Kick-off memo: water-sampling boat

Environmental laboratories and university departments buy sampling gear from our catalogue. They now send two people out in a dinghy to fill bottles. We want to offer them a small battery-powered uncrewed boat that follows a planned route, fills the bottles and logs water quality. We expect to sell 100 a year.

It must carry four of the 2 L bottles our customers already use: 118 mm across, 212 mm tall, with 53 mm necks. With the bottles left ashore it carries up to 15 kg of other equipment. Water comes from at least 500 mm down, in still water or a 0.5 m/s stream. A bottle fills within two minutes, and no sample may be spoiled by water from the last station. Our water-quality probe, 48 mm across and 380 mm long, stays submerged but must survive a launch from a slipway. Customers also want to fit their own action camera on its usual finger mount.

The boat travels by van, so it may be at most 1.3 m long and 0.9 m wide. Two people carry it: at most 40 kg with empty bottles, and each lifting point takes 230 N upward. It holds 1 m/s for 3 hours on one charge, at 14.8 V and an average of 95 W. It should notice a bank or buoy 8 m ahead.

It works outdoors in rain, in weedy fresh or brackish water. Students will handle it, so the standard 12 mm test finger must not reach a propeller. One push on the boat must stop the drives without losing its position report. Holed and fully laden, it must still float.

Works cost should stay under 6,000 euros, and tooling for the whole boat under 50,000 euros. We are a small plastics and light-metal shop. We have no room or staff for laminating, and two people assemble everything.

---

**What a day's sampling asks of the boat**

The boat weighs 31 kg, so it floats at 39 kg with four full bottles and 46 kg with the 15 kg payload. Three hours at 95 W take 285 Wh. The hard requirements pull against each other: water from 500 mm down, a probe that is always wet, and a hull that slides up a ramp without breaking either.

**Two hulls, with the wet work between them**

A single hull within 1.3 by 0.9 m would carry the load easily. But the probe would then hang under its bottom and meet the slipway first. I choose a catamaran 1,150 mm long and 800 mm wide. Its tunnel roof is 140 mm above the keels, and the probe hangs there with its underside 34 mm above them and its clamps 17 mm.

Two hulls also give two propellers 480 mm apart. One propeller with a rudder cannot turn the boat on the spot, which matters at a sampling station. Two opposed thrusts of at most 36 N give up to 36 × 0.48 = 17 N m, so there is no rudder.

**One row of bottles sets the hatch**

The hatch opening is 405 mm long and 528 mm wide. Bottles two by two, at 124 mm pitch, take 248 mm of length. With 108 mm for the sampler and 157 mm for the electrics that makes 513 mm, which is too long. One row across the boat needs a rack 130 mm long and 502 mm wide, and the total falls to 395 mm. With gaps and the rack's ears it spans 425 mm, so the aft edge of the electrics slides under the deck. The battery goes ahead of the hatch to balance the gear aft.

**Shells within the tooling money**

Injection tools for shells over a metre long would use up the tooling budget, and we cannot laminate. Hull, deck and cover are therefore vacuum-formed ABS with a nominal 4 mm wall, trimmed on the router. Forming asks for draft and soft corners: the topsides lean 3 degrees and the end walls meet the sides on 12 mm radii. Hull and deck are bonded at a 17 mm flange, and a slotted EPDM fender covers the seam. Small shaped parts, such as the camera pod and propellers, are printed in PA12, because 100 to 200 a year do not repay a mould.

**Water from half a metre down**

A fixed pipe would stand some 400 mm below the keels and rule out shallow launches. I use a hose on a reel. Three turns at a 38 mm radius pay out 716 mm. The highest inlet hole is stowed 248 mm above the keel line, so it ends 468 mm below it, and the boat's draught adds to that.

The steel strainer is also the sinker. It weighs about 0.46 kg, or 4 N in water, to hold the hose down in a stream. Lifting it in air takes 4.5 N × 0.038 m = 0.17 N m, and the worm gearmotor gives 1 N m. The worm locks itself, so there is no brake.

The hose leaves through a PVC standpipe that rises 150 mm above the tunnel roof's inner face. Its top stays well above the water, so the moving hose needs no seal.

A diaphragm pump keeps old water in its valves. A peristaltic pump wets only its tube. The 6.4 mm bore on a 23 mm radius holds 4.65 mL a turn, which at 300 rpm is 1.39 L/min, or 86 s for 2 L. But each of three rollers flattens some 20 mm of its 145 mm; if half of that is lost, 2 L take about 110 s. Pumping against the relief valve's 0.5 bar needs only 0.04 N m. Squeezing the tube needs more, and the motor is rated at 0.45 N m. A manifold has four bottle valves and a fifth that purges the line before each sample. Spills collect in a tray that drains overboard through a non-return valve.

**Thrusters that are allowed to flood**

A shaft through the hull needs a seal that wears. I put a flooded brushless motor in a ducted unit under each stern, with its coated stator and plastic sleeves in the water. The propeller needs about 0.35 N m at 3,000 rpm with the boat held. That is 110 W, from a motor rated at 240 W.

The rotor pushes on the aft sleeve's flange: 36 N over 85 mm² is 0.42 MPa. At that speed the flange needs water, so the thrusters must not run long ashore.

Duct, nacelle, vanes, strut and foot are one welded, anodised aluminium frame. It plugs into a laminate seat with an O-ring and four screws. The duct's lowest point is 1 mm above the keel line, between the hull's own skegs. Ribs ahead and a grille behind keep weed and fingers out.

**Lifting, knocks and swamping**

The handles are 80 and 1,062 mm from the bow. I estimate the centre of mass at about 670 mm, so the stern handle carries six tenths. With full bottles that is 0.6 × 383 = 230 N, and with the 15 kg payload 0.6 × 451, or about 270 N. On the 10 mm stainless rod, taken as a beam on its 104 mm span, 270 N makes 270 × 104 / 4 / 98 = 72 MPa. A jerk that doubles it makes 143 MPa, below the roughly 200 MPa at which 316 yields; an 8 mm rod would reach 281 MPa. A steel plate under the bow handle and an aluminium doubler under the stern one spread the pull.

Both hulls hold poured foam: 1.32 kg at 35 kg/m³ is 38 L, which lifts about 36 kg. The ABS shells nearly carry themselves.

**Power, stop and leads**

A 14.8 V, 20 Ah pack holds 296 Wh. A 30 A fuse sits beside it, 77 mm of lead from its plug. The stop button opens the coil circuit of a relay that feeds both drives and the sampler. Radio and position receiver are fed ahead of that relay and stay alive.

Motors, radios, valves, hinges and latches are bought. So are two 10 m ultrasonic horns for obstacles, since radar would take too much of the 6,000 euros. The battery lead runs along the port side and the foredeck's signals along starboard, on bonded tie mounts. The position receiver stands on the reel's frame under the cover's dome, so no lead crosses the hinge.

**Putting it together and getting back in**

Seats, bulkheads, bearers and standpipe are bonded into the open hull, and the foam is poured. The deck is fitted out and wired on the bench, then bonded on. The rest of the inside then goes through the hatch: chassis, control box, tray, sampler, battery and rack. Three thumb screws free the rack. A fourth holds an aluminium bar over the bottles' front shoulders, which can rise 3 mm to it. Without the bar only the shut cover would keep the bottles in their pockets. If the boat turns over, two full bottles on each side bend the bar by about 6 mm, and the pockets are 96 mm deep. Each thruster comes off from below after its leads are unplugged inside.

**Check against the brief**

- Size: met, 1,150 by 800 mm over the fenders, within 1,300 by 900 mm.
- Mass: met, 31 kg of the 40 kg allowed with empty bottles.
- Lifting points: the handle's rod holds 230 N, and 270 N with a margin for jerks; the deck and its bond are to be tested. The 15 kg payload would put about 270 N on the stern handle, so it is loaded afloat. Someone will still lift the laden boat ashore, and that need is missed: before release the stern handle's doubler, the deck and its bond must be worked out and tested for 270 N with a margin for jerks.
- Bottles: met, four of 118 mm in one rack's 119 mm holes. The 15 kg payload takes their place; its fastening isn't in the model yet and must be drawn, and the boat's trim is to be tested.
- Depth: met in still water, with 468 mm below the keels plus an estimated 100 mm of draught; to be tested in a stream.
- Filling time: about 110 s of the 120 s allowed, which is too close to call; to be tested with the hoses fitted. If it runs over, the pump needs a faster motor.
- Clean samples: purge provided; to be tested.
- Probe: clear of a flat slipway by 34 mm, and its clamps by 17 mm; its wetting at light load is to be tested.
- Action camera: met, with a standard three-prong foot on the camera pod.
- Endurance: 296 / 95 = 3.1 h, which nearly empties the pack. An aged or cold one would fall short, so it must be larger, or the draw at 1 m/s be shown to be lower. I estimate 1.25 m/s at that power; to be tested.
- Obstacles: 10 m by the sensors' rating; to be tested afloat.
- Test finger: the ribs stand 15 degrees apart, with gaps of about 8 mm at the duct; at 20 degrees these would be about 11 mm, a thin margin. The grille's gaps are 9.5 mm between its rings and about 10 mm round its cone. Two upright ribs flank the strut and leave no gap over about 7 mm to the space behind it, where the margin would be thinner still. To be tested, as both may cost thrust and hold weed.
- Stop: met by the circuit.
- Route and logging: receiver, compass and probe are wired to the main board; its software is still to be written.
- Brackish water: 316 steel and anodised aluminium under water, with a zinc anode on each thruster; corrosion is to be tested.
- Floating when holed: the weight in water of all but the foam must be summed against its 36 kg, then to be tested.
- Works cost, tooling and two people's assembly hours: not costed; all must be worked out against 6,000 and 50,000 euros before release.

One weak spot remains. The cover bows between hinges and latches, so its sponge seal is squeezed least along the sides, and its tightness in rain is to be tested. The model does not yet have the payload's fastening, nor the change that the lifting points call for: its doubler, deck and bond are not yet worked out for 270 N.

design.py (build123d, millimetres) builds the pieces and their assembly, and ends with product, the parts list, where each made piece names the folder of its shop programs. Its other words: bodies: what moves as one, the first standing still; joins: how the copies of a body hold; joints: a tree, each at 0 in the pose drawn; stops: copies that meet at the end of a range; loops: pins that close a linkage; couples: gears, screws, belts and cables; cables: drawn only; order: each copy with the way it comes from, and how far; show: about six seconds of the product at work; along: threaded on before the wire is fixed; yearly: how many are made in a year; spec: the ratings, loads, sizes and flows of such a product; drives: what moves each axis; tools: tool points with their payload; balances: it walks, flies, swims or balances; harnesses: wires and cables with their ends, holds and runs, cut to length. Part 1 of 4:

FILE: design.py
"""Sizes are the boat's: X aft from the bow, Y to starboard, Z up from the keel."""
import math
from bisect import bisect
from functools import cache

from build123d import *


# ---- Shells ----
WALL = 4
SHEER = 175  # the bonded seam, and the fenders' centre
RAIL_BOW, RAIL_STERN = 26, 1128  # the fenders' centre line, where the flanges end
RAIL_Y, RAIL_X, RAIL_R = 382, 700, 5400  # its widest place and its radius along the sides
FLANGE = 17
END_R, ROOT_R = 12, 5
STEM_RAKE, TRANSOM_RAKE, SIDE_DRAFT, NOSE_RAKE, COUNTER_RAKE = 7, 3, 3, 12, 8
TUNNEL_ROOF, POCKET_ROOF = 140, 96
THRUSTER_X, THRUSTER_Y, THRUSTER_Z = 1020, 240, 46
HULL_LINES = [  # x, keel, inner chine, the tunnel's side at its roof, bilge
    (30, 6, 285, 279, 13), (150, 2, 276, 252, 18), (300, 0, 254, 210, 26), (480, 0, 204, 162, 32),
    (640, 0, 140, 116, 28), (830, 0, 108, 100, 18), (1120, 0, 108, 100, 15)]
POCKET_LINES = [  # x, roof, half width at the keel and at the roof, easing
    (700, 0, 50, 30, 7), (745, 0, 55, 34, 7), (845, 50, 60, 52, 14), (935, POCKET_ROOF, 60, 54, 14), (1120, POCKET_ROOF, 60, 54, 14)]
AFT_DECK = 280
DECK_LINES = [  # x, heights of the shoulder, the ridge and the recess
    (30, 193, 195, 194), (70, 204, 207, 206), (110, 216, 220, 218), (190, 238, 243, 236), (320, 260, 264, 255),
    (540, 277, 278, 273), (720, AFT_DECK, AFT_DECK, AFT_DECK), (1120, AFT_DECK, AFT_DECK, AFT_DECK)]
RIDGE_Y, RECESS_Y = 165, 105
TUMBLEHOME = 0.28
HATCH_FRONT, HATCH_REAR, HATCH_Y = 565, 1026, 292  # the cover's lower edge
HATCH_FRONT_R, HATCH_REAR_R = 76, 38
LAND, RIM_HEIGHT, RIM_INSET, OPENING_INSET = 333, 18, 16, 28  # the seal's seat and the rim inside it
SEAM, SEAL_T, SEAL_LAP = 3.5, 5, 2.5
COVER_SEAL_T, COVER_GAP = 6, 4  # extra soft EPDM sponge, ASTM D1056 2A0, which follows the cover's edge between hinges and latches
RAMP_ANGLE, RAMP_TOP = 18, 562
HOUSE_FOOT, HOUSE_REAR, HOUSE_RAKE = 220, 1035, 3
COVER_RAKE = 5
COVER_LINES = [  # y, set-back of the front and of the rear, brow, crown
    (0, 0, 0, 405, 417), (85, 0, 0, 405, 417), (130, 0, 0, 410, 422), (180, 0, 0, 412, 426), (215, 0, 0, 403, 414), (245, 6, 0, 389, 396),
    (270, 22, 4, 372, 377), (305, 71, 35, 345, 348)]
DOME_X, DOME_D, HEIGHT = 860, 150, 430

# ---- Fenders and deck fittings ----
FENDER_D, FENDER_BACK, FENDER_SLOT = 36, 14, 2 * WALL + 0.2
BOW_CAP = (52, 46, 95, 70)  # ball, sleeves, their lengths across and along the boat
STERN_CAP = (44, 43, 70, 85)
STRIP_W, STRIP_T = 18, 10  # stem guards and bow strake
STEM_Y, STEM_GUARD, STEM_GUARD_Z = 302, 130, 82
STEM_SCREWS, STEM_SINK = (-48, -16, 16, 48), 2.5
STEM_POST, STEM_PILOT = (12, 10, 116), (2.3, 9)
STRAKE, STRAKE_Z, STRAKE_SCREW_Y = 484, 147, 230
STRAKE_POST, STRAKE_POST_RISE = (16, 30), 3.7  # diameter and length; it lies in the bow's rounded corner, above the screw's line
HANDLE_ROD, HANDLE_SPAN, HANDLE_HEIGHT, HANDLE_R, HANDLE_TAP = 10, 104, 28, 15, 12.5
HANDLE_X, HANDLE_Z, HANDLE_RAKE = 80, 209.1, 17.1
HORN_X, HORN_Y, HORN_Z, HORN_THREAD, HORN_LEAD = 138, 226, 246, 26.2, 38
FAIRING_RIM = 1  # an upright rim on the deck, as powder forms no feather edge
POD_X, POD_W, POD_H, POD_L = 358, 138, 84, 126
WINDOW_W, WINDOW_H, WINDOW_Z, CAMERA_WEB = 124, 46, 50, 42
POD_SCREWS, POD_LEAD = [(u, y) for u in (22, 100) for y in (-50, 50)], 86  # up the ramp from the pod's face
POD_SOLE, POD_OPENING, POD_STOP = 132, (104, 80), 4.5
ACTION_X, ACTION_PIVOT, ACTION_TILT = 384, 22, [-84, 93]
MICROPHONE = (360, -120)
TAPE_T, POD_TAPE, DECK_TAPE, TETHER_TAPE = 0.4, (-10, 14), (402, -135), (520, -135)  # y and z on the pod's face; x and y on the ramp
ROW_X = 1062  # the row of fittings on the aft deck
WHIP_Y, WHIP_H, STUB_Y, STUB_H = 276, 645, 90, 172
LAMP_Y = -WHIP_Y
SWITCH_Y, STOP_Y, CHARGE_Y, VENT_Y = -222, -172, 222, 172
HINGE_X, HINGE_Y, HINGE_Z, COVER_SWING = 553, 160, 341, 100
LEAF_T, LEAF_PITCH, LEAF_X, LEAF_Z = 4, 24, 540, 353
NUT_PLATE_T, HINGE_BAR_T, DOUBLER_T, HANDLE_FOOT = 5, 6, 3, 3
LATCH_X, LATCH_Y, LATCH_Z, LATCH_SWING, LATCH_SCREW_Z, KEEPER_Z, PULL_Z = 1045, 135, 306, 45, 293, 347, 360
WING_Z, CRANK_R, PAST_CENTRE = 22, 4.5, 10  # the latches' wings draw the cover down by 9, and stop past their dead centre
WING_TURN = 180 + 2 * PAST_CENTRE
DRAIN_Y, DRAIN_Z, DRAIN_D = 321, 104, 10
GASKET, SQUEEZED, POD_BAND = 3, 2, 6  # closed-cell EPDM sponge, which takes about 60 kPa

PROP_D, PROP_PITCH, BLADES, HUB_D, RIB_PITCH = 76, 85, 3, 42, 15
DUCT_BORE, DUCT_D, DUCT_TAIL_D, DUCT_LIP, DUCT_WAIST, DUCT_EXIT, BELL_R, LIP_R = 79, 90, 83, -34, 7, 22, 3, 2
VANE_T, VANE_ANGLES, STRUT_D, STRUT_ROOT, CUP_D, CUP_DEPTH = 4, (210, 330), 14, 18.5, 20, 21
NACELLE_FRONT, BASE_FRONT, BASE_T, BASE_LENGTH, BASE_TUBE = -60, -36, 6, 28.5, 14
BUSH_D, BUSH_LENGTH, BUSH_FLANGE, SHAFT_D, SHAFT_LENGTH = 9, 8, 1.5, 6, 53
PILOT_D, PILOT_H, ROTOR_BOSS_D, ROTOR_BOSS, SHAFT_HEAD = 38, 2, 11, 8, 1.5
CROSS_PIN_Z, CROSS_PIN_HOLE = 3, 1.98  # under the propeller's hub, which keeps it in
VANE_TABS, VANE_SOCKET = (-47, -26), (5.8, 2.5)  # in the nacelle and in the duct; diameter and depth
ROTOR_END, BASE_SCREW_Y, HUB_SCREW_Y, TAIL_SCREW_X, TAB_T = -2, 14, 9, 2, 3
LEAD_X, LEAD_Z, LEAD_D = -51, 12, 9
GLAND_TAP, GLAND_DRILL = (16, 8.5), (14.5, 11)  # diameter and depth in the strut's top, for an M16 x 1.5 cable gland
COLLAR_X, KEY_ANGLE, KEY_D = BASE_FRONT - BUSH_FLANGE - 4.3, 262.5, 4  # a key reaches the collar's set screw from below, between two ribs of the guard
ANODE_X, ANODE_T = -70, 6
STRUT_SEAT = [(STRUT_D, STRUT_ROOT), (11.5, LEAD_Z)]  # diameter and floor: the seat, then room for the leads to bend
SPIGOT_D, SPIGOT_H, RING_Z, RING_ROOT, RING_W = 23.8, 26, 12, 19.2, 4
FOOT_X, FOOT_L, FOOT_W, FOOT_T, SEAT_T = -17, 124, 70, 5, 20
FOOT_SCREWS = [(x, y) for x in (-70, 36) for y in (-27, 27)]
FOOT_TOP = POCKET_ROOF - THRUSTER_Z

ROOF_TOP = TUNNEL_ROOF + WALL
FORE_BULKHEAD, MID_BULKHEAD, GLUE_LINE = (300, 125), (590, 125), 0.1  # x and top
FOAM_TOP = [(0, TUNNEL_ROOF), (860, TUNNEL_ROOF), (930, POCKET_ROOF + 2), (RAIL_STERN, POCKET_ROOF + 2)]  # bilge water runs over it to the sumps in the sterns
BEARER_Y, BEARER_W, BEARER_H, BEARER_ENDS, CENTRE_BEARER_ENDS = 80, 20, 16, (465, 1085), (360, 640)
SOLE = ROOF_TOP + BEARER_H
SHEET, BEND_R = 2, 2
SHELF = SOLE + SHEET
LEAK_X, COMPASS_X = 1080, 230
BATTERY_X, BATTERY_SIZE, STRAP_Y = 518, (95, 210, 75), 45
BATTERY_SCREWS = [(BATTERY_X + u, y) for u in (-30, 30) for y in (-BEARER_Y, BEARER_Y)]
BATTERY_TRAY_Y, FUSE_X, FUSE_Z, FUSE_PITCH = BATTERY_SIZE[1] / 2 + 1.5, 532, 177, 50
PAD_T, CLAMP_FOOT = 4, 7
PROBE_X, PROBE_Z, PROBE_D, PROBE_L, CLAMP_X, CLAMP_PITCH, COUPLER_X = 300, 58, 48, 380, (410, 590), 40, 1055

# ---- Sampler; all ----
TRAY_FRONT, TRAY_REAR, TRAY_Y, TRAY_H, TRAY_WALL = 597, 868, 260, 30, 3
WET = SOLE + TRAY_WALL
BOTTLE_X, BOTTLE_PITCH, BOTTLE_D, BOTTLE_H = 671, 124, 118, 196
BOTTLE_YS = [BOTTLE_PITCH * (k - 1.5) for k in range(4)]
BOTTLE_TURNS = [40, 30, 45, 0]
RACK_R, RACK_HOLE, RACK_DRAIN, RACK_SINK = 60, BOTTLE_D + 1, 20, 9.4
RACK_L, RACK_W, RACK_T, POST_D, POST_H, POST_TAP = 130, 502, 6, 16, 90, 13
POSTS = [(u, y) for u in (-50, 50) for y in (-BOTTLE_PITCH, BOTTLE_PITCH)]
RACK_EAR_X, RACK_FRONT_X = 738, 621
BAR_L, BAR_W, BAR_T, BAR_POST_H = 400, 25, 4, 104  # over the bottles' front shoulders, and clear of their caps' vents
RACK_SCREWS = [(RACK_EAR_X, -BEARER_Y), (RACK_EAR_X, BEARER_Y), (RACK_FRONT_X, 0)]
BED_X, BED_Y = (750, 858), (-165, 215)
BED_SCREWS = [(x, y) for x in (762, 848) for y in (-BEARER_Y, BEARER_Y)]
BED = WET + SHEET
FRAME_H, LIP = 113, 22
FRAME_TOP = BED + FRAME_H
CHEEK_X, CHEEK_Y, CHEEK_W, CHEEK_H, CHEEK_T, CHEEK_R, CHEEK_LIP = 818, 31, 68, 229, 3, 4, 27
CHEEK_BOLTS = [(CHEEK_X + u, y) for y in (-50, 50) for u in (-22, 22)]
BRIDGE = BED + CHEEK_H
REEL_X, REEL_Z, CORE_D, CORE_W, DRUM_D, HOSE_D, HOSE_PITCH, HOSE_TURNS, DEAD_TURNS = 815, 343, 70, 39, 94, 6, 7, 3.5, 0.5
DRUM_ENDS, DRUM_SET_Z, DRUM_PORT_Z, DRUM_PORT_ANGLE, AXLE_D, DRUM_HUB_D = (-37, 27.5), 24.2, -13.5, 270, 12, 26
COIL_R, COIL_Z = (CORE_D + HOSE_D) / 2, -10.5
SWIVEL_FLATS, STAY_PITCH, STAY_H = 12, 32, 20
WELL = (REEL_X - COIL_R, 4)
WELL_D, WELL_FLANGE, WELL_H, WELL_MOUTH, GUIDE_D = 40, 58, 150, 35, 7.5  # its top stands 155 above the laden waterline
WELL_BORES = [(32, 82), (20, 89), (20, 139)]  # diameter and height; the cone leads the hose fitting in
HOME_Z, HOME_SPOT, PURGE_Z, PURGE_ANGLE, PORT_SPOT = 256, (22, 3.5), 242, 120, (12, 1)  # spot faces: diameter and depth
STRAINER_Z, STRAINER_D, STRAINER_L, STRAINER_ROWS = 262, 16, 121, (14, 17, 20, 23, 26, 29)
SINKER_D, SINKER_CONE = 28, (33, 43)
SCUPPER, SCUPPER_D, SCUPPER_FLANGE, SCUPPER_THREAD = (836, 0), 30, 40, 24  # it passes twice the pump's flow with the full payload aboard
TRAY_PROBE = (842, -190)
REEL_MOTOR_SCREWS = [(u, v) for u in (-8, 25) for v in (-9, 9)]  # forward of the shaft, and up
PUMP_X, PUMP_Y, PUMP_WALL_Y, PUMP_HALF, PUMP_PORTS, PUMP_H, PUMP_FLOOR = 800, -200, -156, 36, 40, 32, 10
GUTTER_Z, ISLAND_D, SHAFT_SEAL, PUMP_SCREW_Z = 6, 38, (12, 4), 3.5  # a leak drips off the rotor into a gutter round the shaft's island, and out by the drain
TUBE_R, TUBE_D, TUBE_BORE, TUBE_Z = 23, 9.6, 6.4, 21
ROLLER_R, ROLLER_D, ROLLER_L, ROTOR_D, ROTOR_H, ROTOR_DISC, ROTOR_HUB, ROTOR_SET_Z = 17, 16.2, 14, 53, 21, 3, 16, 7  # the rollers leave 2.7 of the tube's two walls of 1.6
ROLLER_ANGLES, PUMP_MOTOR_HOLE = (30, 150, 270), 3.2
ROLLER_SPOTS = [(ROLLER_R * math.cos(a), ROLLER_R * math.sin(a)) for a in map(math.radians, ROLLER_ANGLES)]
BEARING_BORE, PIN_D, PIN_HOLE, PIN_LEAD = 4, 3.98, 3.96, 0.4  # the ground pin slides through the upper disc and two 624 bearings, and is tight in the lower disc alone
PUMP_MOTOR_SCREWS = [(14, 0), (0, 14), (-14, 0), (0, -14)]
PUMP_LID_SCREWS = [(-30, -30), (30, -30), (11, 36), (-11, 36)]
GALLERY_X, GALLERY_Z, OUTLET_Z, VALVE_PITCH = PUMP_X + TUBE_R, 7, 18.5, 22
MANIFOLD_Y, MANIFOLD_W, MANIFOLD_L, MANIFOLD_H, MANIFOLD_FRONT, MANIFOLD_WALL, MANIFOLD_BRACKET_W = 165, 35, 138, 30, -12, 3, 90
MANIFOLD_BOLTS = [(17, -33), (17, 33)]
PUMP_STUDS = [(PUMP_X + u, PUMP_WALL_Y + 12) for u in (-24, 24)]
MANIFOLD_STUDS = [(GALLERY_X + u, MANIFOLD_Y + v) for u, v in MANIFOLD_BOLTS]
STUDS = CHEEK_BOLTS + PUMP_STUDS + MANIFOLD_STUDS
CAVITY_DEPTH, PORT_TAP, DRUM_BORE, WATERWAY, STRAINER_BORE = 15, 9, 14, 28, 32
*VALVE_YS, RELIEF_Y = [VALVE_PITCH * (k - 2.5) for k in range(6)]  # four bottles, the purge, and the relief valve
BRIDGE_X, GNSS_X, GNSS_PITCH = (745, 866), 855, 36

# ---- Electrics; all ----
CHASSIS_X, CHASSIS_W = (874, 1031), 520  # every screw on it lies under the hatch
CHASSIS_SCREWS = [(x, y) for x in (892, 988) for y in (-BEARER_Y, BEARER_Y)]
BOX_X, BOX_Y, BOX_L, BOX_W, BOX_H, BOX_WALL, BOX_RIM, MOUNT_H, GLAND_Z, BOSS_Z = 940, 69, 100, 240, 68, 2, 6, 12, 42, 9
BOX_Z, BOX_LIP, BOX_LEDGE = SHELF + MOUNT_H, 1.5, 5
LID_Z = BOX_Z + BOX_H + SQUEEZED
BOX_EARS = [(u, v) for u in (-42, 42) for v in (-134, 134)]
BOX_LID_SCREWS = [(u, v) for u in (-52, 52) for v in (-118, -40, 40, 118)] + [(0, -122), (0, 122)]
BOARD_T, FUSE_PEG, PLUG_PEGS, POWER_AFT_HOLES = 1.6, (-22, -35), [(-7, -37.3), (9, -37.3)], [(42, -41), (42, 41)]
BOARDS = {"power": (950, -162, 130, 96), "sampler": (BOX_X, BOX_Y - 67, 84, 90), "main": (BOX_X, BOX_Y + 49, 84, 126)}  # centre and size
HOOD_X, HOOD_Y, HOOD_H, HOOD_WALL, HOOD_EAVES = (880, 1026), (-215, -109), 78, 2, 8
HOOD_SCREWS = [(x, -96) for x in (895, 985)]
HOOD_NOTCHES = [(0, 894, 920), (0, 1000, 1026), (1, 924, 966), (1, 996, 1026)]  # port (0) or starboard wall, and from x to x
UNIT_X, UNIT_TAB = 944, 14
UNITS = {"controller": (242, 64, 30, 18), "receiver": (-15, 30, 40, 12), "video": (50, 30, 44, 12), "radio": (135, 30, 70, 14)}  # y, length, width, height
RADIOS = {"receiver": "Remote receiver-1", "video": "Video transmitter-1", "radio": "Telemetry radio-1"}
SIDE_TIES, SIDE_TIE_Z = (530, 645, 760, 875), 158
ROOF_TIES = [(440, 120, 80), (385, 45, 35), (290, 0, 0)]  # x, y, turn
TUNNEL_TIES = [(925, -45), (810, -55)]
RAMP_TIES = [(420, -200, 0), (495, -95, 90), (495, 70, 90), (420, 205, 0), (510, 205, 40)]
CHASSIS_TIES = [(1002, -70), (1002, 25), (1002, 130)]
LID_TIES, PROBE_TIE = [(903, 168), (903, 88)], (1055, BEARER_Y)
BOX_TIES = (-100, -25)

SIDES = (-1, 1)  # port, starboard
UP, DOWN, AFT, FORE, PORT, STARBOARD = (0, 0, 1), (0, 0, -1), (1, 0, 0), (-1, 0, 0), (0, -1, 0), (0, 1, 0)
BASE = (Align.CENTER, Align.CENTER, Align.MIN)
TOP = (Align.CENTER, Align.CENTER, Align.MAX)
HEADING = Rot(0, 0, 90)  # the boat lies with its bow toward -y


# ---- Places ----
def sin(degrees):
    return math.sin(math.radians(degrees))


def cos(degrees):
    return math.cos(math.radians(degrees))


def tan(degrees):
    return math.tan(math.radians(degrees))


def faired(rows, x):
    """A table of offsets read at x, on curves that pass through its rows and never overshoot them."""
    rates = [[(v - u) / (b[0] - a[0]) for u, v in zip(a, b)] for a, b in zip(rows, rows[1:])]
    slopes = [rates[0], *([2 * p * q / (p + q) if p * q > 0 else 0 for p, q in zip(a, b)] for a, b in zip(rates, rates[1:])), rates[-1]]
    k = min(max(bisect([r[0] for r in rows], x) - 1, 0), len(rows) - 2)
    h = rows[k + 1][0] - rows[k][0]
    t = (x - rows[k][0]) / h
    return [(1 + 2 * t) * (1 - t) ** 2 * a + t * (1 - t) ** 2 * h * p + t * t * (3 - 2 * t) * b + t * t * (t - 1) * h * q
            for a, b, p, q in zip(rows[k], rows[k + 1], slopes[k], slopes[k + 1])][1:]


def at(x, y, z, way=UP, across=None):
    """A place whose Z points along way."""
    return Location(Plane((x, y, z), x_dir=across or (AFT if abs(way[0]) < 0.5 else STARBOARD), z_dir=way))


def rail(x, inset=0):
    return RAIL_Y - RAIL_R + math.sqrt((RAIL_R - inset) ** 2 - (x - RAIL_X) ** 2)


def rail_angle(x):
    return math.degrees(math.asin((x - RAIL_X) / RAIL_R))


def topside(x, z):
    return rail(x, FLANGE + (SHEER - z) * tan(SIDE_DRAFT))


def on_ramp(x, y=0):
    return Pos(x, y, LAND - (RAMP_TOP - x) * tan(RAMP_ANGLE)) * Rot(0, -RAMP_ANGLE, 0)


def on_end(x, z0, rake, way, y, z):
    """On a wall through (x, z0) that looks aft (1) or forward (-1), and rake degrees up; X runs to starboard."""
    return at(x - way * (z - z0) * tan(rake), y, z, (way * cos(rake), 0, sin(rake)))


def on_stem(y, z):
    """On the bow's raked face; X looks forward."""
    return Pos(RAIL_BOW + FLANGE, y, SHEER) * Rot(0, -STEM_RAKE, 0) * Pos(0, 0, (z - SHEER) / cos(STEM_RAKE)) * Rot(0, 0, 180)


def radial(angle, radius, z):
    """Looks outward from the Z axis."""
    return Rot(0, 0, angle) * at(radius, 0, z, AFT, PORT)


def inside_hull(x, z, side):
    turn = rail_angle(x)
    inward = Vector(-sin(turn) * cos(SIDE_DRAFT), -side * cos(turn) * cos(SIDE_DRAFT), sin(SIDE_DRAFT))
    return at(x, side * topside(x, z), z, tuple(inward), (cos(turn), -side * sin(turn), 0)) * Pos(0, 0, WALL + GLUE_LINE)


def board_holes(name):
    _, _, length, width = BOARDS[name]
    fore, aft = ([(u * (length / 2 - 5), v * (width / 2 - 5)) for v in SIDES] for u in SIDES)
    return [*fore, *(POWER_AFT_HOLES if name == "power" else aft), (0, 0)]


def unit_place(name, side=1):
    """The speed controllers lie on the chassis' wings, the radios on the control box's lid."""
    return Pos(UNIT_X, side * UNITS[name][0], LID_Z + SHEET if name in RADIOS else SHELF)


def unit_holes(name, side=1):
    y, length, _, _ = UNITS[name]
    return [(UNIT_X + way * (length + UNIT_TAB) / 2, side * y) for way in SIDES]


HANDLES = [Pos(HANDLE_X, 0, HANDLE_Z) * Rot(0, -HANDLE_RAKE, 0), Pos(ROW_X, 0, AFT_DECK)]
HANDLE_LEGS = [p * Pos(0, side * HANDLE_SPAN / 2) for p in HANDLES for side in SIDES]
THRUSTERS = [Pos(THRUSTER_X, side * THRUSTER_Y, THRUSTER_Z) for side in SIDES]
LEAK_SENSORS = [Pos(LEAK_X, side * THRUSTER_Y, POCKET_ROOF + WALL) for side in SIDES] + [Pos(*TRAY_PROBE, WET)]
STEMS = [on_stem(side * STEM_Y, STEM_GUARD_Z) for side in SIDES]
STEM_HOLES = [at(0, 0, z, AFT) for z in STEM_SCREWS]
STRAKE_SEATS = [on_stem(side * STRAKE_SCREW_Y, STRAKE_Z) * at(0, 0, 0, AFT) for side in SIDES]
DRAINS = [on_end(RAIL_STERN - FLANGE, SHEER, -TRANSOM_RAKE, 1, side * DRAIN_Y, DRAIN_Z) for side in SIDES]
DECK_LEAVES = [on_ramp(LEAF_X, side * HINGE_Y) * Rot(0, 0, 90) for side in SIDES]
COVER_LEAVES = [on_end(HATCH_FRONT, LAND + SEAM, COVER_RAKE, -1, side * HINGE_Y, LEAF_Z) for side in SIDES]
LATCH_BASES = [on_end(HOUSE_REAR, LAND, HOUSE_RAKE, 1, side * LATCH_Y, LATCH_SCREW_Z) for side in SIDES]
KEEPERS = [on_end(HATCH_REAR, LAND + SEAM, COVER_RAKE, 1, side * LATCH_Y, KEEPER_Z) for side in SIDES]
PULL = on_end(HATCH_REAR, LAND + SEAM, COVER_RAKE, 1, 0, PULL_Z)
LEAF_HOLES = [Pos(side * LEAF_PITCH / 2, 0) for side in SIDES]
POD = Pos((on_ramp(POD_X) * Pos(0, 0, SQUEEZED)).position)
POD_TOP = POD.position.Z + POD_H
SMALL_FITTINGS, LARGE_FITTINGS = [WHIP_Y, -STUB_Y, STUB_Y, LAMP_Y, CHARGE_Y, VENT_Y], [SWITCH_Y, STOP_Y]
PUMP = Pos(PUMP_X, PUMP_Y, FRAME_TOP)
PUMP_ROTOR = PUMP * Pos(0, 0, TUBE_Z - ROTOR_H / 2)
ROLLERS = [PUMP * Pos(x, y, TUBE_Z) for x, y in ROLLER_SPOTS]
REEL = at(REEL_X, 0, REEL_Z, STARBOARD, FORE)
BOTTLES = [Pos(BOTTLE_X, y, WET + RACK_T) * Rot(0, 0, turn) for y, turn in zip(BOTTLE_YS, BOTTLE_TURNS)]
BAR_SEAT = Pos(RACK_FRONT_X, 0, WET + 2 * RACK_T + POST_H + BAR_POST_H)
MANIFOLD = Pos(GALLERY_X, MANIFOLD_Y, FRAME_TOP)
OUTLETS = [at(MANIFOLD_FRONT, y, OUTLET_Z, FORE) for y in VALVE_YS]
GALLERY_ENDS = [at(0, side * MANIFOLD_L / 2, GALLERY_Z, (0, side, 0)) for side in SIDES]
RELIEF_WAY = at(0, MANIFOLD_L / 2, OUTLET_Z, STARBOARD)
WELL_FOOT = Pos(*WELL, ROOF_TOP)
HOME_PORT, PURGE_PORT = radial(0, WELL_D / 2 - HOME_SPOT[1], HOME_Z - ROOF_TOP), radial(PURGE_ANGLE, WELL_D / 2 - PORT_SPOT[1], PURGE_Z - ROOF_TOP)
BOX = Pos(BOX_X, BOX_Y, BOX_Z)
BOX_GLANDS = {"sampler": at(-15, -BOX_W / 2, GLAND_Z, PORT), "power": at(15, -BOX_W / 2, GLAND_Z, PORT), "foredeck": at(0, BOX_W / 2, GLAND_Z, STARBOARD),
              "stern": at(-28, BOX_W / 2, GLAND_Z, STARBOARD), "probe": at(28, BOX_W / 2, GLAND_Z, STARBOARD), "gnss": at(-BOX_L / 2, 20, GLAND_Z, FORE)}
COUPLER = at(COUPLER_X, 0, TUNNEL_ROOF, DOWN)
UNIT_SCREWS = [hole for side in SIDES for hole in unit_holes("controller", side)]
RADIO_STUDS = [hole for name in RADIOS for hole in unit_holes(name)]
FUSE = at(FUSE_X, -BATTERY_TRAY_Y - SHEET / 2, FUSE_Z, PORT)
FUSE_STUDS = [FUSE * Pos(side * FUSE_PITCH / 2, 0, -SHEET) for side in SIDES]
CHASSIS_NUTS = UNIT_SCREWS + HOOD_SCREWS + [(BOX_X + u, BOX_Y + v) for u, v in BOX_EARS]
BOARD_SCREWS = {name: [(x + u, y + v) for u, v in board_holes(name)] for name, (x, y, _, _) in BOARDS.items()}
TIES = {**{f"{name}{k}": inside_hull(x, SIDE_TIE_Z, side) for name, side in zip("ps", SIDES) for k, x in enumerate(SIDE_TIES, 1)},
        **{f"r{k}": Pos(x, y, ROOF_TOP) * Rot(0, 0, turn) for k, (x, y, turn) in enumerate(ROOF_TIES, 1)},
        **{f"t{k}": at(x, y, TUNNEL_ROOF, DOWN) for k, (x, y) in enumerate(TUNNEL_TIES, 1)},
        **{f"d{k}": on_ramp(x, y) * Rot(0, 0, turn) * at(0, 0, -WALL, DOWN) for k, (x, y, turn) in enumerate(RAMP_TIES, 1)},
        **{f"c{k}": Pos(x, y, SHELF) * Rot(0, 0, 90) for k, (x, y) in enumerate(CHASSIS_TIES, 1)},
        **{f"l{k}": Pos(x, y, LID_Z + SHEET) * Rot(0, 0, 90) for k, (x, y) in enumerate(LID_TIES, 1)},
        "e1": Pos(*PROBE_TIE, SOLE) * Rot(0, 0, 90),
        **{f"b{k}": BOX * at(-BOX_L / 2, v, GLAND_Z, FORE) for k, v in enumerate(BOX_TIES, 1)},
        "m1": MANIFOLD * at(MANIFOLD_FRONT + MANIFOLD_W, VALVE_YS[2], MANIFOLD_H / 2, AFT, UP),
        "k1": at(CHEEK_X + 25, CHEEK_Y + CHEEK_T, REEL_Z - 35, STARBOARD, UP),
        "h1": at(BRIDGE_X[0] + 10, 30, BRIDGE, DOWN, STARBOARD)}

# Holes through the shells: a place on the outer face, and the drill
HULL_HOLES = ([(p * at(LEAD_X, 0, FOOT_TOP, DOWN), 25) for p in THRUSTERS] + [(p * at(x, y, FOOT_TOP, DOWN), 5) for p in THRUSTERS for x, y in FOOT_SCREWS]
              + [(at(x + side * CLAMP_PITCH / 2, 0, TUNNEL_ROOF, DOWN), 5) for x in CLAMP_X for side in SIDES] + [(p * q, 3.5) for p in STEMS for q in STEM_HOLES] + [(p * Pos(0, 0, -1), 3.5) for p in STRAKE_SEATS]
              + [(at(*WELL, TUNNEL_ROOF, DOWN), WELL_D), (at(*SCUPPER, TUNNEL_ROOF, DOWN), SCUPPER_D), (COUPLER, 16.5)] + [(p, DRAIN_D) for p in DRAINS])
DECK_HOLES = ([(p, 5.5) for p in HANDLE_LEGS] + [(p * q, 4.5) for p in DECK_LEAVES + LATCH_BASES for q in LEAF_HOLES]
              + [(on_ramp(POD_X) * Pos(u, y), 5) for u, y in POD_SCREWS] + [(on_ramp(POD_X) * Pos(POD_LEAD, 0), 16.5)]
              + [(Pos(ROW_X, y, AFT_DECK), 16.5) for y in SMALL_FITTINGS] + [(Pos(ROW_X, y, AFT_DECK), 22.5) for y in LARGE_FITTINGS]
              + [(Pos(HORN_X + HORN_LEAD, side * HORN_Y, 238) * Rot(0, -15, 0), 12) for side in SIDES])
COVER_HOLES = [(p * q, 4.5) for p in [*COVER_LEAVES, *KEEPERS, PULL] for q in LEAF_HOLES]


# ---- Lofting ----
def on_corner(corners, i, t):
    """A point on the arc round corner i of an outline (u, v, easing), and its inward normal, as complex numbers."""
    spot, ease = complex(*corners[i][:2]), corners[i][2]
    legs = [complex(*corners[j + 1][:2]) - complex(*corners[j][:2]) for j in (max(i - 1, 0), min(i, len(corners) - 2))]
    before, after = (leg / abs(leg) for leg in legs)
    p, q, r = (1 - t) ** 2, t * (1 - t), t * t
    way = before * p + (before + after) * q + after * r
    return spot + (after * r - before * p) * ease / (p + q * abs(before + after) + r), 1j * way / abs(way)


def eased(corners, k):
    """Point k of an outline, which takes four steps along each side and four round each corner."""
    i, step = divmod(k, 8)
    if step > 4:
        return on_corner(corners, i + 1, step / 4 - 1)
    (start, normal), (end, _) = on_corner(corners, i, 1), on_corner(corners, i + 1, 0)
    return start + (end - start) * step / 4, normal


def lofted(outline, plane, ends, count, radius, inset):
    """A solid through outline(s) along the plane's normal, closed by two end planes with rounded edges; inset gives the room inside it."""
    def skin(k, s):
        (p, n), (q, _) = eased(outline(s), k), eased(outline(s + 0.1), k)
        slope = ((q - p) / n).real / 0.1
        return plane.from_local_coords((p.real, p.imag, s)), plane.from_local_coords((n.real, n.imag, -slope)).normalized()

    def reach(k, end):
        s = end.origin.dot(plane.z_dir)
        for _ in range(40):
            p, n = skin(k, s)
            s -= 0.6 * (radius + (p + n * radius - end.origin).dot(end.z_dir)) / plane.z_dir.dot(end.z_dir)
        return s

    def stringer(k):
        a, b = (reach(k, end) for end in ends)
        row = [skin(k, a + (b - a) * i / count) for i in range(count + 1)]
        nose, tail = ([p + n * radius - n.rotate(Axis((0, 0, 0), end.z_dir.cross(n)), i / 4 * (-n).get_angle(end.z_dir)) * (radius - inset) for i in range(5)]
                      for (p, n), end in zip((row[0], row[-1]), ends))
        return Wire([Edge.make_spline(points, parameters=list(range(len(points)))) for points in (nose[::-1], [p + n * inset for p, n in row], tail)])

    lines = [stringer(k) for k in range(8 * len(outline(ends[0].origin.dot(plane.z_dir))) - 11)]
    panels = [lines[k:k + 5] for k in range(0, len(lines) - 1, 4)] + [[lines[-1], lines[0]]]
    sides = Shell([face for panel in panels for face in Shell.make_loft(panel).faces()])
    caps = [Face(Wire([e for e in sides.edges() if all(abs(end.to_local_coords(e @ t).Z + inset) < 1e-4 for t in (0, 1))])) for end in ends]
    return Solid(Shell([*sides.faces(), *caps]))


def both_sides(half):
    return half + [(-y, z, ease) for y, z, ease in half[::-1]]


def raked(x, z, degrees, way):
    """An end plane that looks aft (1) or forward (-1), and so many degrees up."""
    return Plane((x, 0, z), x_dir=(0, way, 0), z_dir=(way * cos(degrees), 0, sin(degrees)))


def hull_outline(x):
    keel, inner, tunnel, bilge = faired(HULL_LINES, x)
    outer = topside(x, keel)
    start, flat = POCKET_LINES[0], (outer - inner) / 2 - bilge
    if x > start[0]:
        top, mouth, crown, ease = faired(POCKET_LINES, x)
    else:
        top, mouth, crown, ease = keel, *(size * flat / 76 for size in start[2:])
    mid = (outer + inner) / 2
    mid += (THRUSTER_Y - mid) * min(max((x - 500) / 300, 0), 1)
    return both_sides([(-topside(x, SHEER + 20), SHEER + 20, 0), (-outer, keel, bilge), (-mid - mouth, keel, ease), (-mid - crown, top, ease),
                       (-mid + crown, top, ease), (-mid + mouth, keel, ease), (-inner, keel, bilge), (-tunnel, TUNNEL_ROOF, 14)])


def deck_outline(x):
    shoulder, ridge, recess = faired(DECK_LINES, x)
    side = rail(x, FLANGE)
    return both_sides([(side + 20 * TUMBLEHOME, SHEER - 20, 0), (side - (shoulder - SHEER) * TUMBLEHOME, shoulder, 11), (RIDGE_Y, ridge, 20), (RECESS_Y, recess, 20)])


def house_outline(z):
    down = LAND - z
    side, rear = HATCH_Y + 8 + down * 0.2, HOUSE_REAR + down * tan(HOUSE_RAKE)
    cheek, front = Vector(612 - down * 1.3, side), Vector(RAMP_TOP - down / tan(RAMP_ANGLE), 246 + down * 0.3 + down ** 2 / 800)
    brow = front + (cheek - front).normalized() * 20
    half = [(rear, 20, 0), (rear, side, HATCH_REAR_R), (cheek.X, side, 28), (brow.X, brow.Y, 13), (front.X, front.Y - 20, 13)]
    return half + [(x, -y, ease) for x, y, ease in half[::-1]]


def cover_outline(y):
    nose, tail, brow, crown = faired(COVER_LINES, abs(y))
    lean = lambda z: (z - LAND - SEAM) * tan(COVER_RAKE)
    front, rear, foot = HATCH_FRONT + nose, HATCH_REAR - tail, 296
    return [(rear - lean(foot), foot, 0), (rear - lean(crown - 2), crown - 2, 38), (730, crown, 70), (front + lean(brow), brow, 46), (front + lean(foot), foot, 0)]


def sheer_plan(inset=0):
    bow, stern = RAIL_BOW + inset, RAIL_STERN - inset
    with BuildSketch(mode=Mode.PRIVATE) as plan:
        with BuildLine():
            for side in SIDES:
                ThreePointArc(*[(x, side * rail(x, inset)) for x in (bow, RAIL_X, stern)])
            for x in (bow, stern):
                Line((x, rail(x, inset)), (x, -rail(x, inset)))
        make_face()
    return plan.sketch


def hatch_plan(inset):
    with BuildSketch(mode=Mode.PRIVATE) as plan:
        with Locations(((HATCH_FRONT + HATCH_REAR) / 2, 0)):
            Rectangle(HATCH_REAR - HATCH_FRONT - 2 * inset, 2 * (HATCH_Y - inset))
        fillet(plan.vertices().group_by(Axis.X)[0], HATCH_FRONT_R - inset)
        fillet(plan.vertices().group_by(Axis.X)[-1], HATCH_REAR_R - inset)
    return plan.sketch


def blended(body, other, radius):
    """Two bodies as one, with a fillet where they meet."""
    both = body + other
    return both.fillet(radius, new_edges(body, other, combined=both))


def slab(z):
    return Solid.make_box(1250, 890, 40, Plane((-50, -445, z)))


@cache
def hull_form(inset):
    """All that lies within the hull's outer (0) or inner (WALL) skin, flange included."""
    ends = [raked(RAIL_BOW + FLANGE, SHEER, -STEM_RAKE, -1), raked(RAIL_STERN - FLANGE, SHEER, -TRANSOM_RAKE, 1)]
    return blended(lofted(hull_outline, Plane.YZ, ends, 40, END_R, inset), slab(SHEER - WALL + inset), ROOT_R + inset)


@cache
def deck_form(inset):
    ends = [raked(RAIL_BOW + FLANGE, SHEER, NOSE_RAKE, -1), raked(RAIL_STERN - FLANGE, SHEER, COUNTER_RAKE, 1)]
    deck = blended(lofted(deck_outline, Plane.YZ, ends, 36, END_R, inset), slab(SHEER + WALL - inset - 40), ROOT_R + inset)
    house = lofted(house_outline, Plane.XY, [Plane((0, 0, HOUSE_FOOT), z_dir=DOWN), Plane.XY.offset(LAND)], 16, END_R, inset)
    with BuildPart(mode=Mode.PRIVATE) as rim:
        loft([Pos(0, 0, z) * hatch_plan(RIM_INSET + inset + (z - LAND) * tan(5)) for z in (LAND - 10, LAND + RIM_HEIGHT - inset)], ruled=True)
        fillet(rim.edges().group_by(Axis.Z)[-1], END_R - inset)
    return blended(deck, blended(house, rim.solid(), ROOT_R + inset), ROOT_R + inset)


@cache
def cover_form(inset):
    ends = [Plane((0, side * HATCH_Y, LAND + SEAM), z_dir=(0, side * cos(COVER_RAKE), sin(COVER_RAKE))) for side in (1, -1)]
    with BuildPart(mode=Mode.PRIVATE) as form:
        add(lofted(cover_outline, Plane.XZ, ends, 30, 18, inset))
        with BuildSketch(Plane.XZ) as dome:
            top, edge = HEIGHT - inset, DOME_X + DOME_D / 2 - 20 - inset * tan(17.5)
            Polygon((DOME_X, top - 22), (edge + 22 / tan(35), top - 22), (edge, top), (DOME_X, top), align=None)
            fillet(dome.vertices().group_by(Axis.Y)[-1].sort_by(Axis.X)[-1], 40 - inset)
        revolve(axis=Axis((DOME_X, 0, 0), (0, 0, 1)))
    return form.part


# ---- Features that many pieces share ----
def bores(places, d, depth):
    """Holes that go down from each place's own Z."""
    with Locations(*places):
        Cylinder(d / 2, depth, align=TOP, mode=Mode.SUBTRACT)


def spot_face(place, d, depth):
    bores([place * Pos(0, 0, depth)], d, depth)


def pierce(spots, wall):
    for d in sorted({d for _, d in spots}):
        bores([place * Pos(0, 0, 2) for place, size in spots if size == d], d, wall + 4)


def block(xs, ys, zs, mode=Mode.ADD):
    with Locations((sum(xs) / 2, sum(ys) / 2, sum(zs) / 2)):
        Box(*(abs(b - a) for a, b in (xs, ys, zs)), mode=mode)


def outline(points, plane=Plane.XY):
    """A polygon of (u, v) or (u, v, corner radius)."""
    with BuildSketch(plane, mode=Mode.PRIVATE) as sketch:
        Polygon(*[p[:2] for p in points], align=None)
        for u, v, radius in (p for p in points if len(p) == 3):
            fillet(sketch.vertices().sort_by_distance((u, v, 0))[0], radius)
    return sketch.sketch


def half_section(points):
    """The section of a round piece about Z, from (diameter, z)."""
    return outline([(d / 2, *rest) for d, *rest in points], Plane.XZ)


def revolved(points):
    with BuildPart() as part:
        revolve(half_section(points), Axis.Z)
    return part.part


def folded(line, thickness=SHEET, radius=BEND_R):
    """The edge of a bent sheet, from its middle line in XZ."""
    with BuildSketch(Plane.XZ, mode=Mode.PRIVATE) as edge:
        with BuildLine():
            FilletPolyline(*line, radius=radius + thickness / 2)
        trace(line_width=thickness)
    return edge.sketch


# ---- Shells ----
def make_hull():
    with BuildPart() as hull:
        add(hull_form(0))
        extrude(Pos(0, 0, SHEER) * sheer_plan(), SHEER + 10, dir=DOWN, mode=Mode.INTERSECT)
        add(hull_form(WALL), mode=Mode.SUBTRACT)
        pierce(HULL_HOLES, WALL)
    return hull.part


def make_deck():
    with BuildPart() as deck:
        add(deck_form(0))
        extrude(Pos(0, 0, SHEER) * sheer_plan(), HEIGHT, dir=UP, mode=Mode.INTERSECT)
        add(deck_form(WALL), mode=Mode.SUBTRACT)
        extrude(Pos(0, 0, LAND) * hatch_plan(OPENING_INSET), 2 * RIM_HEIGHT, mode=Mode.SUBTRACT)
        pierce(DECK_HOLES, WALL)
    return deck.part


def make_cover():
    with BuildPart() as cover:
        add(cover_form(0))
        split(bisect_by=Plane.XY.offset(LAND + COVER_GAP))
        add(cover_form(WALL), mode=Mode.SUBTRACT)
        pierce(COVER_HOLES, WALL)
    return cover.part


def make_cover_seal():
    with BuildPart() as seal:
        extrude(hatch_plan(-SEAL_LAP), COVER_SEAL_T)
        extrude(hatch_plan(RIM_INSET - ROOT_R - 1), COVER_SEAL_T, mode=Mode.SUBTRACT)
    return seal.part


def bulkhead(x, top):
    """Fills one hull's section; its X is the boat's half breadth and its Y the height"""
    keel, inner, tunnel, bilge = faired(HULL_LINES, x)
    side = lambda x, z: (lambda k, i, t, _: i + (t - i) * (z - k) / (TUNNEL_ROOF - k))(*faired(HULL_LINES, x))
    gap = WALL + GLUE_LINE
    inboard = lambda z: side(x, z) + gap * math.hypot(1, side(x + 1, z) - side(x, z), side(x, z + 1) - side(x, z))
    flare = math.degrees(math.atan2(inner - tunnel, TUNNEL_ROOF - keel))
    with BuildPart() as plate:
        extrude(outline([(inboard(keel + gap), keel + gap, bilge / tan(45 - flare / 2) - gap), (topside(x, keel + gap) - gap, keel + gap, bilge / tan(45 - SIDE_DRAFT / 2) - gap),
                         (topside(x, top) - gap, top, 3), (inboard(top), top, 10)]), WALL)
    return plate.part


def make_fore_bulkhead():
    return bulkhead(*FORE_BULKHEAD)


def make_mid_bulkhead():
    return bulkhead(*MID_BULKHEAD)


def make_stem_post():
    """Takes the stem guard's screws in blind holes"""
    with BuildPart() as post:
        Box(*STEM_POST, align=(Align.MAX, Align.CENTER, Align.CENTER))
        bores(STEM_HOLES, *STEM_PILOT)
    return post.part


STRAKE_PILOT = at(0, -STRAKE_POST_RISE, STRAKE_POST[0] / 2)


def make_strake_post():
    """Takes a screw of the bow strake in a blind hole"""
    with BuildPart() as post:
        Cylinder(STRAKE_POST[0] / 2, STRAKE_POST[1], rotation=(0, 90, 0))
        bores([STRAKE_PILOT], *STEM_PILOT)
    return post.part


def hull_foam(side):
    """Poured into a hull and trimmed: it backs the skin, and floats the laden boat when that is holed"""
    with BuildPart() as foam:
        add(hull_form(WALL))
        extrude(outline([(RAIL_STERN, 0), (0, 0), *FOAM_TOP], Plane.XZ), RAIL_Y, dir=(0, side, 0), mode=Mode.INTERSECT)
        for x, top in (FORE_BULKHEAD, MID_BULKHEAD):
            block((x, x + WALL), (0, side * RAIL_Y), (0, top), Mode.SUBTRACT)
        with Locations(STEMS[side > 0]):
            Box(2 * (WALL + STEM_POST[0]), *STEM_POST[1:], mode=Mode.SUBTRACT)
    return foam.part


BEARER_HOLES = sorted({x for x, _ in BATTERY_SCREWS + BED_SCREWS + CHASSIS_SCREWS})
CLAMP_HOLES, CLAMP_TAP = [x + side * CLAMP_PITCH / 2 for x in CLAMP_X for side in SIDES], 10.5  # blind, as they open under water
RACK_INSERT = (6, 11)  # its hole's diameter and depth


def make_bearer():
    with BuildPart() as bearer:
        block(BEARER_ENDS, (-BEARER_W / 2, BEARER_W / 2), (0, BEARER_H))
        bores([(x, 0, BEARER_H) for x in BEARER_HOLES], 4, BEARER_H)
        bores([(RACK_EAR_X, 0, BEARER_H)], *RACK_INSERT)
    return bearer.part


def make_centre_bearer():
    with BuildPart() as bearer:
        block(CENTRE_BEARER_ENDS, (-BEARER_W / 2, BEARER_W / 2), (0, BEARER_H))
        bores([at(x, 0, 0, DOWN) for x in CLAMP_HOLES], 4, CLAMP_TAP)
        bores([(RACK_FRONT_X, 0, BEARER_H)], *RACK_INSERT)
    return bearer.part


# ---- Fenders ----
def fender_throat():
    """What the two flanges and their root fillets take out of a fender; X points outboard."""
    half = [(0.2, FENDER_SLOT / 2), (2 - FENDER_BACK, FENDER_SLOT / 2), (-FENDER_BACK, FENDER_SLOT / 2 + 1), (-FENDER_BACK, 30), (-40, 30)]
    return outline(half + [(u, -v) for u, v in half[::-1]])


def fender_section():
    with BuildSketch(mode=Mode.PRIVATE) as section:
        Circle(FENDER_D / 2)
        add(fender_throat(), mode=Mode.SUBTRACT)
    return section.face()


def strip_section():
    with BuildSketch(mode=Mode.PRIVATE) as section:
        add(outline([(0, -STRIP_W / 2), (STRIP_T, -STRIP_W / 2, 8), (STRIP_T, STRIP_W / 2, 8), (0, STRIP_W / 2)]))
    return section.face()


BOW_FENDER = 2 * round(rail(RAIL_BOW) - BOW_CAP[2] - 0.6)
STERN_FENDER = 2 * round(rail(RAIL_STERN) - STERN_CAP[2] - 0.6)


def extruded(section, length):
    with BuildPart() as piece:
        extrude(section, length / 2, both=True)
    return piece.part


def make_bow_fender():
    return extruded(fender_section(), BOW_FENDER)


def make_stern_fender():
    return extruded(fender_section(), STERN_FENDER)


def screwed_strip(length, screws):
    with BuildPart() as strip:
        extrude(strip_section(), length / 2, both=True)
        for d, depth in ((3, STRIP_T), (6, STEM_SINK)):
            bores([at(STRIP_T, 0, z, AFT) for z in screws], d, depth)
    return strip.part


def make_stem_guard():
    return screwed_strip(STEM_GUARD, STEM_SCREWS)


def make_bow_strake():
    return screwed_strip(STRAKE, (-STRAKE_SCREW_Y, STRAKE_SCREW_Y))


SIDE_FENDER = (RAIL_BOW + BOW_CAP[3] + 0.5, RAIL_STERN - STERN_CAP[3] - 0.5)


def along_rail(section, start, end, origin):
    """A section run along the starboard rail between two stations, about the rail's point at origin."""
    centre = Axis((RAIL_X - origin, RAIL_Y - RAIL_R - rail(origin), 0), DOWN)
    placed = (Pos(centre.position + (0, RAIL_R, 0)) * (Plane.YZ * section)).rotate(centre, rail_angle(start))
    return Solid.revolve(placed, rail_angle(end) - rail_angle(start), centre)


def make_side_fender():  # moulded to the sheer's curve, as no machine here bends a rubber profile
    with BuildPart() as fender:
        add(along_rail(fender_section(), *SIDE_FENDER, RAIL_X))
    return fender.part


def corner_cap(x, way, ball, sleeve, across, along):
    """The starboard cap at station x, whose side sleeve runs aft (1) or forward (-1); turned over, it fits to port."""
    with BuildPart() as cap:
        Sphere(ball / 2, rotation=(0, 0, -45 if way > 0 else -135))
        with Locations(at(0, 0, 0, PORT, (way, 0, 0))):
            Cylinder(sleeve / 2, across, align=BASE)
        add(along_rail(Face(Wire.make_circle(sleeve / 2 - 0.1)).rotate(Axis.Z, 180), *sorted((x, x + way * along)), x))
        fillet([face.outer_wire().edge() for face in cap.faces().filter_by(GeomType.PLANE)], 3)
        for inset, half in ((FENDER_BACK - 2, ball), (-0.2, FENDER_SLOT / 2)):
            extrude(Pos(-x, -rail(x)) * sheer_plan(inset), half, both=True, mode=Mode.SUBTRACT)
    return cap.part


def make_bow_cap():
    return corner_cap(RAIL_BOW, 1, *BOW_CAP)


def make_stern_cap():
    return corner_cap(RAIL_STERN, -1, *STERN_CAP)


# ---- Deck fittings ----
def make_handle():
    half = HANDLE_SPAN / 2
    with BuildPart() as handle:
        with BuildLine(Plane.YZ):
            FilletPolyline((-half, 0), (-half, HANDLE_HEIGHT), (half, HANDLE_HEIGHT), (half, 0), radius=HANDLE_R)
        with BuildSketch(Plane((0, -half, 0))):
            Circle(HANDLE_ROD / 2)
        sweep()
        bores([at(0, side * half, 0, DOWN) for side in SIDES], 5, HANDLE_TAP)
    return handle.part


def backing(length, width, thickness, holes):
    """A plate behind a shell. holes: (place along it, diameter)."""
    with BuildPart() as plate:
        with BuildSketch():
            RectangleRounded(length, width, 3)
            for u, d in holes:
                with Locations((u, 0)):
                    Circle(d / 2, mode=Mode.SUBTRACT)
        extrude(amount=thickness)
    return plate.part


HANDLE_HOLES = [(side * HANDLE_SPAN / 2, 6) for side in SIDES]


def make_handle_plate():
    return backing(HANDLE_SPAN + 30, 18, SHEET, HANDLE_HOLES)


def make_stern_doubler():
    """Spreads the whip's leverage and the handle's pull along the aft deck"""
    return backing(2 * WHIP_Y + 50, 34, DOUBLER_T, HANDLE_HOLES + [(y, 17) for y in SMALL_FITTINGS] + [(y, 23) for y in LARGE_FITTINGS])


NUT_HOLES = [side * LEAF_PITCH / 2 for side in SIDES]
HINGE_HOLES = [side * HINGE_Y + u for side in SIDES for u in NUT_HOLES]

def make_nut_plate():
    return backing(100, 14, NUT_PLATE_T, [(u, 4) for u in NUT_HOLES])


def make_hinge_bar():
    """Spreads both hinges' torque over the whole wall"""
    return backing(2 * HINGE_Y + 100, 14, HINGE_BAR_T, [(u, 4) for u in HINGE_HOLES])


def make_handle_foot():
    with BuildPart() as foot:
        Cylinder(7, HANDLE_FOOT, align=BASE)
        Hole(2.7)
    return foot.part


def fairing(side):
    """The blister behind an obstacle sensor; its underside follows the foredeck."""
    with BuildPart() as blister:
        for x, half, high, z in ((0, 19.5, 20, -1), (35, 25, 23, -4), (80, 29, 23, -8), (130, 22, 16, -10)):
            with BuildSketch(Plane((x, 0, z), x_dir=DOWN, z_dir=AFT)):
                Ellipse(high, half)
        loft()
        add(Pos(-HORN_X, -side * HORN_Y, FAIRING_RIM - HORN_Z) * deck_form(0), mode=Mode.SUBTRACT)
        sole = min(blister.faces(), key=lambda face: face.normal_at().Z)
        add(Solid.extrude(sole, (0, 0, -FAIRING_RIM)))
        bores([at(0, 0, 0, FORE)], HORN_THREAD + 0.3, 13)  # a plain socket for the sensor's 3/4 inch pipe thread
        block((10, HORN_LEAD + 8), (-7, 7), (-20, 8), Mode.SUBTRACT)
    return blister.part


def make_port_fairing():
    return fairing(-1)


def make_starboard_fairing():
    return fairing(1)


def make_camera_pod():
    ramp, wall = Rot(0, -RAMP_ANGLE, 0), 2
    rise = POD_L * tan(RAMP_ANGLE)
    with BuildPart() as pod:
        extrude(outline([(0, 0), (POD_L, rise), (POD_L - 12, POD_H, 42), (0, POD_H)], Plane.XZ), POD_W / 2, both=True)
        sole = pod.faces().sort_by(Axis.Z)[0].edges()
        fillet([e for e in pod.edges() if e not in sole and (abs(e.center().Y) > 1 or e.center().X < 1)], 6)
        with BuildPart(mode=Mode.SUBTRACT) as room:
            extrude(outline([(4, 4), (POD_L - 2.6, rise + 1.8), (POD_L - 13.5, POD_H - wall, 40), (4, POD_H - wall)], Plane.XZ), POD_W / 2 - wall, both=True)
            floor = room.faces().sort_by(Axis.Z)[0].edges()
            fillet([e for e in room.edges() if e not in floor and abs(e.center().Y) > 1], 6 - wall)
        with BuildSketch(Plane(ramp * Pos(POD_SOLE / 2, 0))):
            RectangleRounded(*POD_OPENING, 6)
        extrude(amount=4, mode=Mode.SUBTRACT)
        block((CAMERA_WEB, CAMERA_WEB + 5), (-26, 26), (WINDOW_Z - 14, POD_H - 1))
        for z, radius in ((1, 6), (-SQUEEZED, POD_STOP)):  # the bosses reach through the gasket and limit its squeeze
            with Locations(*[ramp * Pos(u, y, z) for u, y in POD_SCREWS]):
                Cylinder(radius, 10, align=BASE)
        bores([ramp * at(u, y, -SQUEEZED, DOWN) for u, y in POD_SCREWS], 5, 11)
        for lap, depth in ((-0.3, 2), (4, 6)):
            with BuildSketch(Plane.YZ):
                with Locations((0, WINDOW_Z)):
                    RectangleRounded(WINDOW_W - 2 * lap, WINDOW_H - 2 * lap, 2)
            extrude(amount=depth, mode=Mode.SUBTRACT)
        bores([at(CAMERA_WEB, side * 21, WINDOW_Z, FORE) for side in SIDES], 4, 6)
        bores([at(CAMERA_WEB, 0, WINDOW_Z, FORE)], 20, 6)
    return pod.part


def make_camera_window():
    with BuildPart() as pane:
        with BuildSketch():
            RectangleRounded(WINDOW_W, WINDOW_H, 2)
        extrude(amount=2)
    return pane.part


def make_pod_gasket():
    """A self-adhesive band under the pod's walls; the screws and the lead's hole lie inside it"""
    with BuildPart() as gasket:
        with BuildSketch():
            with Locations((POD_SOLE / 2, 0)):
                RectangleRounded(POD_SOLE - 4, POD_W - 4, 6)
                RectangleRounded(POD_SOLE - 4 - 2 * POD_BAND, POD_W - 4 - 2 * POD_BAND, 3, mode=Mode.SUBTRACT)
        extrude(amount=GASKET)
    return gasket.part


def make_camera_foot():
    """Action-camera mount: three 3 mm prongs at 6.3 pitch, M5 thumb screw, trapped nut."""
    with BuildPart() as foot:
        with BuildSketch():
            with Locations((6, 0)):
                RectangleRounded(50, 56, 8)
        extrude(amount=5)
        for y in (-6.3, 0, 6.3):
            with BuildSketch(Plane.XZ.offset(-y)):
                with Locations((0, (ACTION_PIVOT + 7.5) / 2)):
                    Rectangle(15, ACTION_PIVOT + 7.5)
                fillet(vertices().group_by(Axis.Y)[-1], 7.4)
            extrude(amount=1.5, both=True)
        with Locations(at(0, 7.8, ACTION_PIVOT, STARBOARD)):
            Cylinder(7, 5, align=BASE)
        with BuildSketch(Plane(at(0, 7.8, ACTION_PIVOT, STARBOARD))):
            RegularPolygon(4.15, 6, major_radius=False)
        extrude(amount=5, mode=Mode.SUBTRACT)
        bores([at(0, 10, ACTION_PIVOT, STARBOARD)], 5.5, 20)
    return foot.part


# ---- Thruster; Z is its axis in the turned pieces and the propellers, X in the others ----
TAIL_SCREWS = [at(0, side * DUCT_D / 2, TAIL_SCREW_X, (0, side, 0)) for side in SIDES]
PILOT = [(PILOT_D + 1, PILOT_H), (PILOT_D, PILOT_H - 0.5), (PILOT_D, 0), (CUP_D, 0)]
NACELLE_SOCKETS = [radial(angle, HUB_D / 2, VANE_TABS[0]) for angle in VANE_ANGLES]
KEY_HOLE = radial(KEY_ANGLE, HUB_D / 2, COLLAR_X)
DUCT_SOCKETS = [radial(angle - 90, DUCT_D / 2, VANE_TABS[1]) for angle in VANE_ANGLES]


def make_duct():
    with BuildPart() as duct:
        revolve(half_section([(DUCT_BORE, DUCT_LIP, BELL_R), (DUCT_D, DUCT_LIP, LIP_R), (DUCT_D, DUCT_WAIST), (DUCT_TAIL_D, DUCT_EXIT), (DUCT_BORE, DUCT_EXIT)]), Axis.Z)
        bores(TAIL_SCREWS, 3, 8)
        bores(DUCT_SOCKETS, *VANE_SOCKET)
    return duct.part


def make_nacelle():
    """Its pilot centres the motor, and the mandrel that holds the duct true while the frame is welded"""
    with BuildPart() as nacelle:
        revolve(half_section([(0, NACELLE_FRONT), (HUB_D, NACELLE_FRONT), (HUB_D, BASE_FRONT + PILOT_H), *[(d, BASE_FRONT + z) for d, z in PILOT],
                              (CUP_D, BASE_FRONT - CUP_DEPTH), (0, BASE_FRONT - CUP_DEPTH)]), Axis.Z)
        bores(NACELLE_SOCKETS, *VANE_SOCKET)
        bores([KEY_HOLE], KEY_D, HUB_D / 2)
        bores([(side * BASE_SCREW_Y, 0, BASE_FRONT) for side in SIDES], 3.4, BASE_FRONT - NACELLE_FRONT)
        bores([(0, LEAD_Z, BASE_FRONT)], LEAD_D, CUP_DEPTH)
        for d, root in STRUT_SEAT:
            bores([at(0, HUB_D / 2, LEAD_X, STARBOARD)], d, HUB_D / 2 - root)
    return nacelle.part


STRUT_TOP, RING_AT = FOOT_TOP + SPIGOT_H, FOOT_TOP + RING_Z
GLAND_BORE = [(d, STRUT_TOP - z) for d, z in ((GLAND_TAP[0], 0), GLAND_TAP, (GLAND_DRILL[0], GLAND_TAP[1]), GLAND_DRILL, (LEAD_D, GLAND_DRILL[1]))]


def make_strut():
    """Carries the motor's leads and plugs into the hull; welded under the foot, whose top stays flat"""
    groove = [(SPIGOT_D, RING_AT - RING_W / 2), (RING_ROOT, RING_AT - RING_W / 2), (RING_ROOT, RING_AT + RING_W / 2), (SPIGOT_D, RING_AT + RING_W / 2)]
    return revolved([(LEAD_D, STRUT_ROOT), (STRUT_D - 0.1, STRUT_ROOT), (STRUT_D - 0.1, FOOT_TOP), (SPIGOT_D, FOOT_TOP), *groove,
                     (SPIGOT_D, STRUT_TOP - 2), (SPIGOT_D - 2, STRUT_TOP), *GLAND_BORE])


def make_vane():
    hub, rim = HUB_D / 2, DUCT_D / 2
    with BuildPart() as vane:
        extrude(outline([(-56, hub), (-39, hub), (DUCT_LIP, rim - 5), (DUCT_LIP, rim), (-18, rim), (-24, rim + 4), (-40, rim + 4, 6)]), VANE_T)
        for x, radius in zip(VANE_TABS, (hub, rim)):
            block((x - VANE_T / 2, x + VANE_T / 2), (radius - VANE_SOCKET[1] + 0.5, radius), (0, VANE_T))
    return vane.part


def foot_blank():
    with BuildPart() as foot:
        with BuildSketch(Plane((FOOT_X, 0, 0))):
            RectangleRounded(FOOT_L, FOOT_W, 10)
        extrude(amount=FOOT_T)
        bores([(x, y, FOOT_T) for x, y in FOOT_SCREWS], 5, FOOT_T)
        bores([(LEAD_X, 0, FOOT_T)], STRUT_D + 0.2, FOOT_T)
    return foot.part


def make_thruster_foot():
    with BuildPart() as foot:
        add(foot_blank())
        bores([(ANODE_X, 0, FOOT_T)], 4, FOOT_T)
    return foot.part
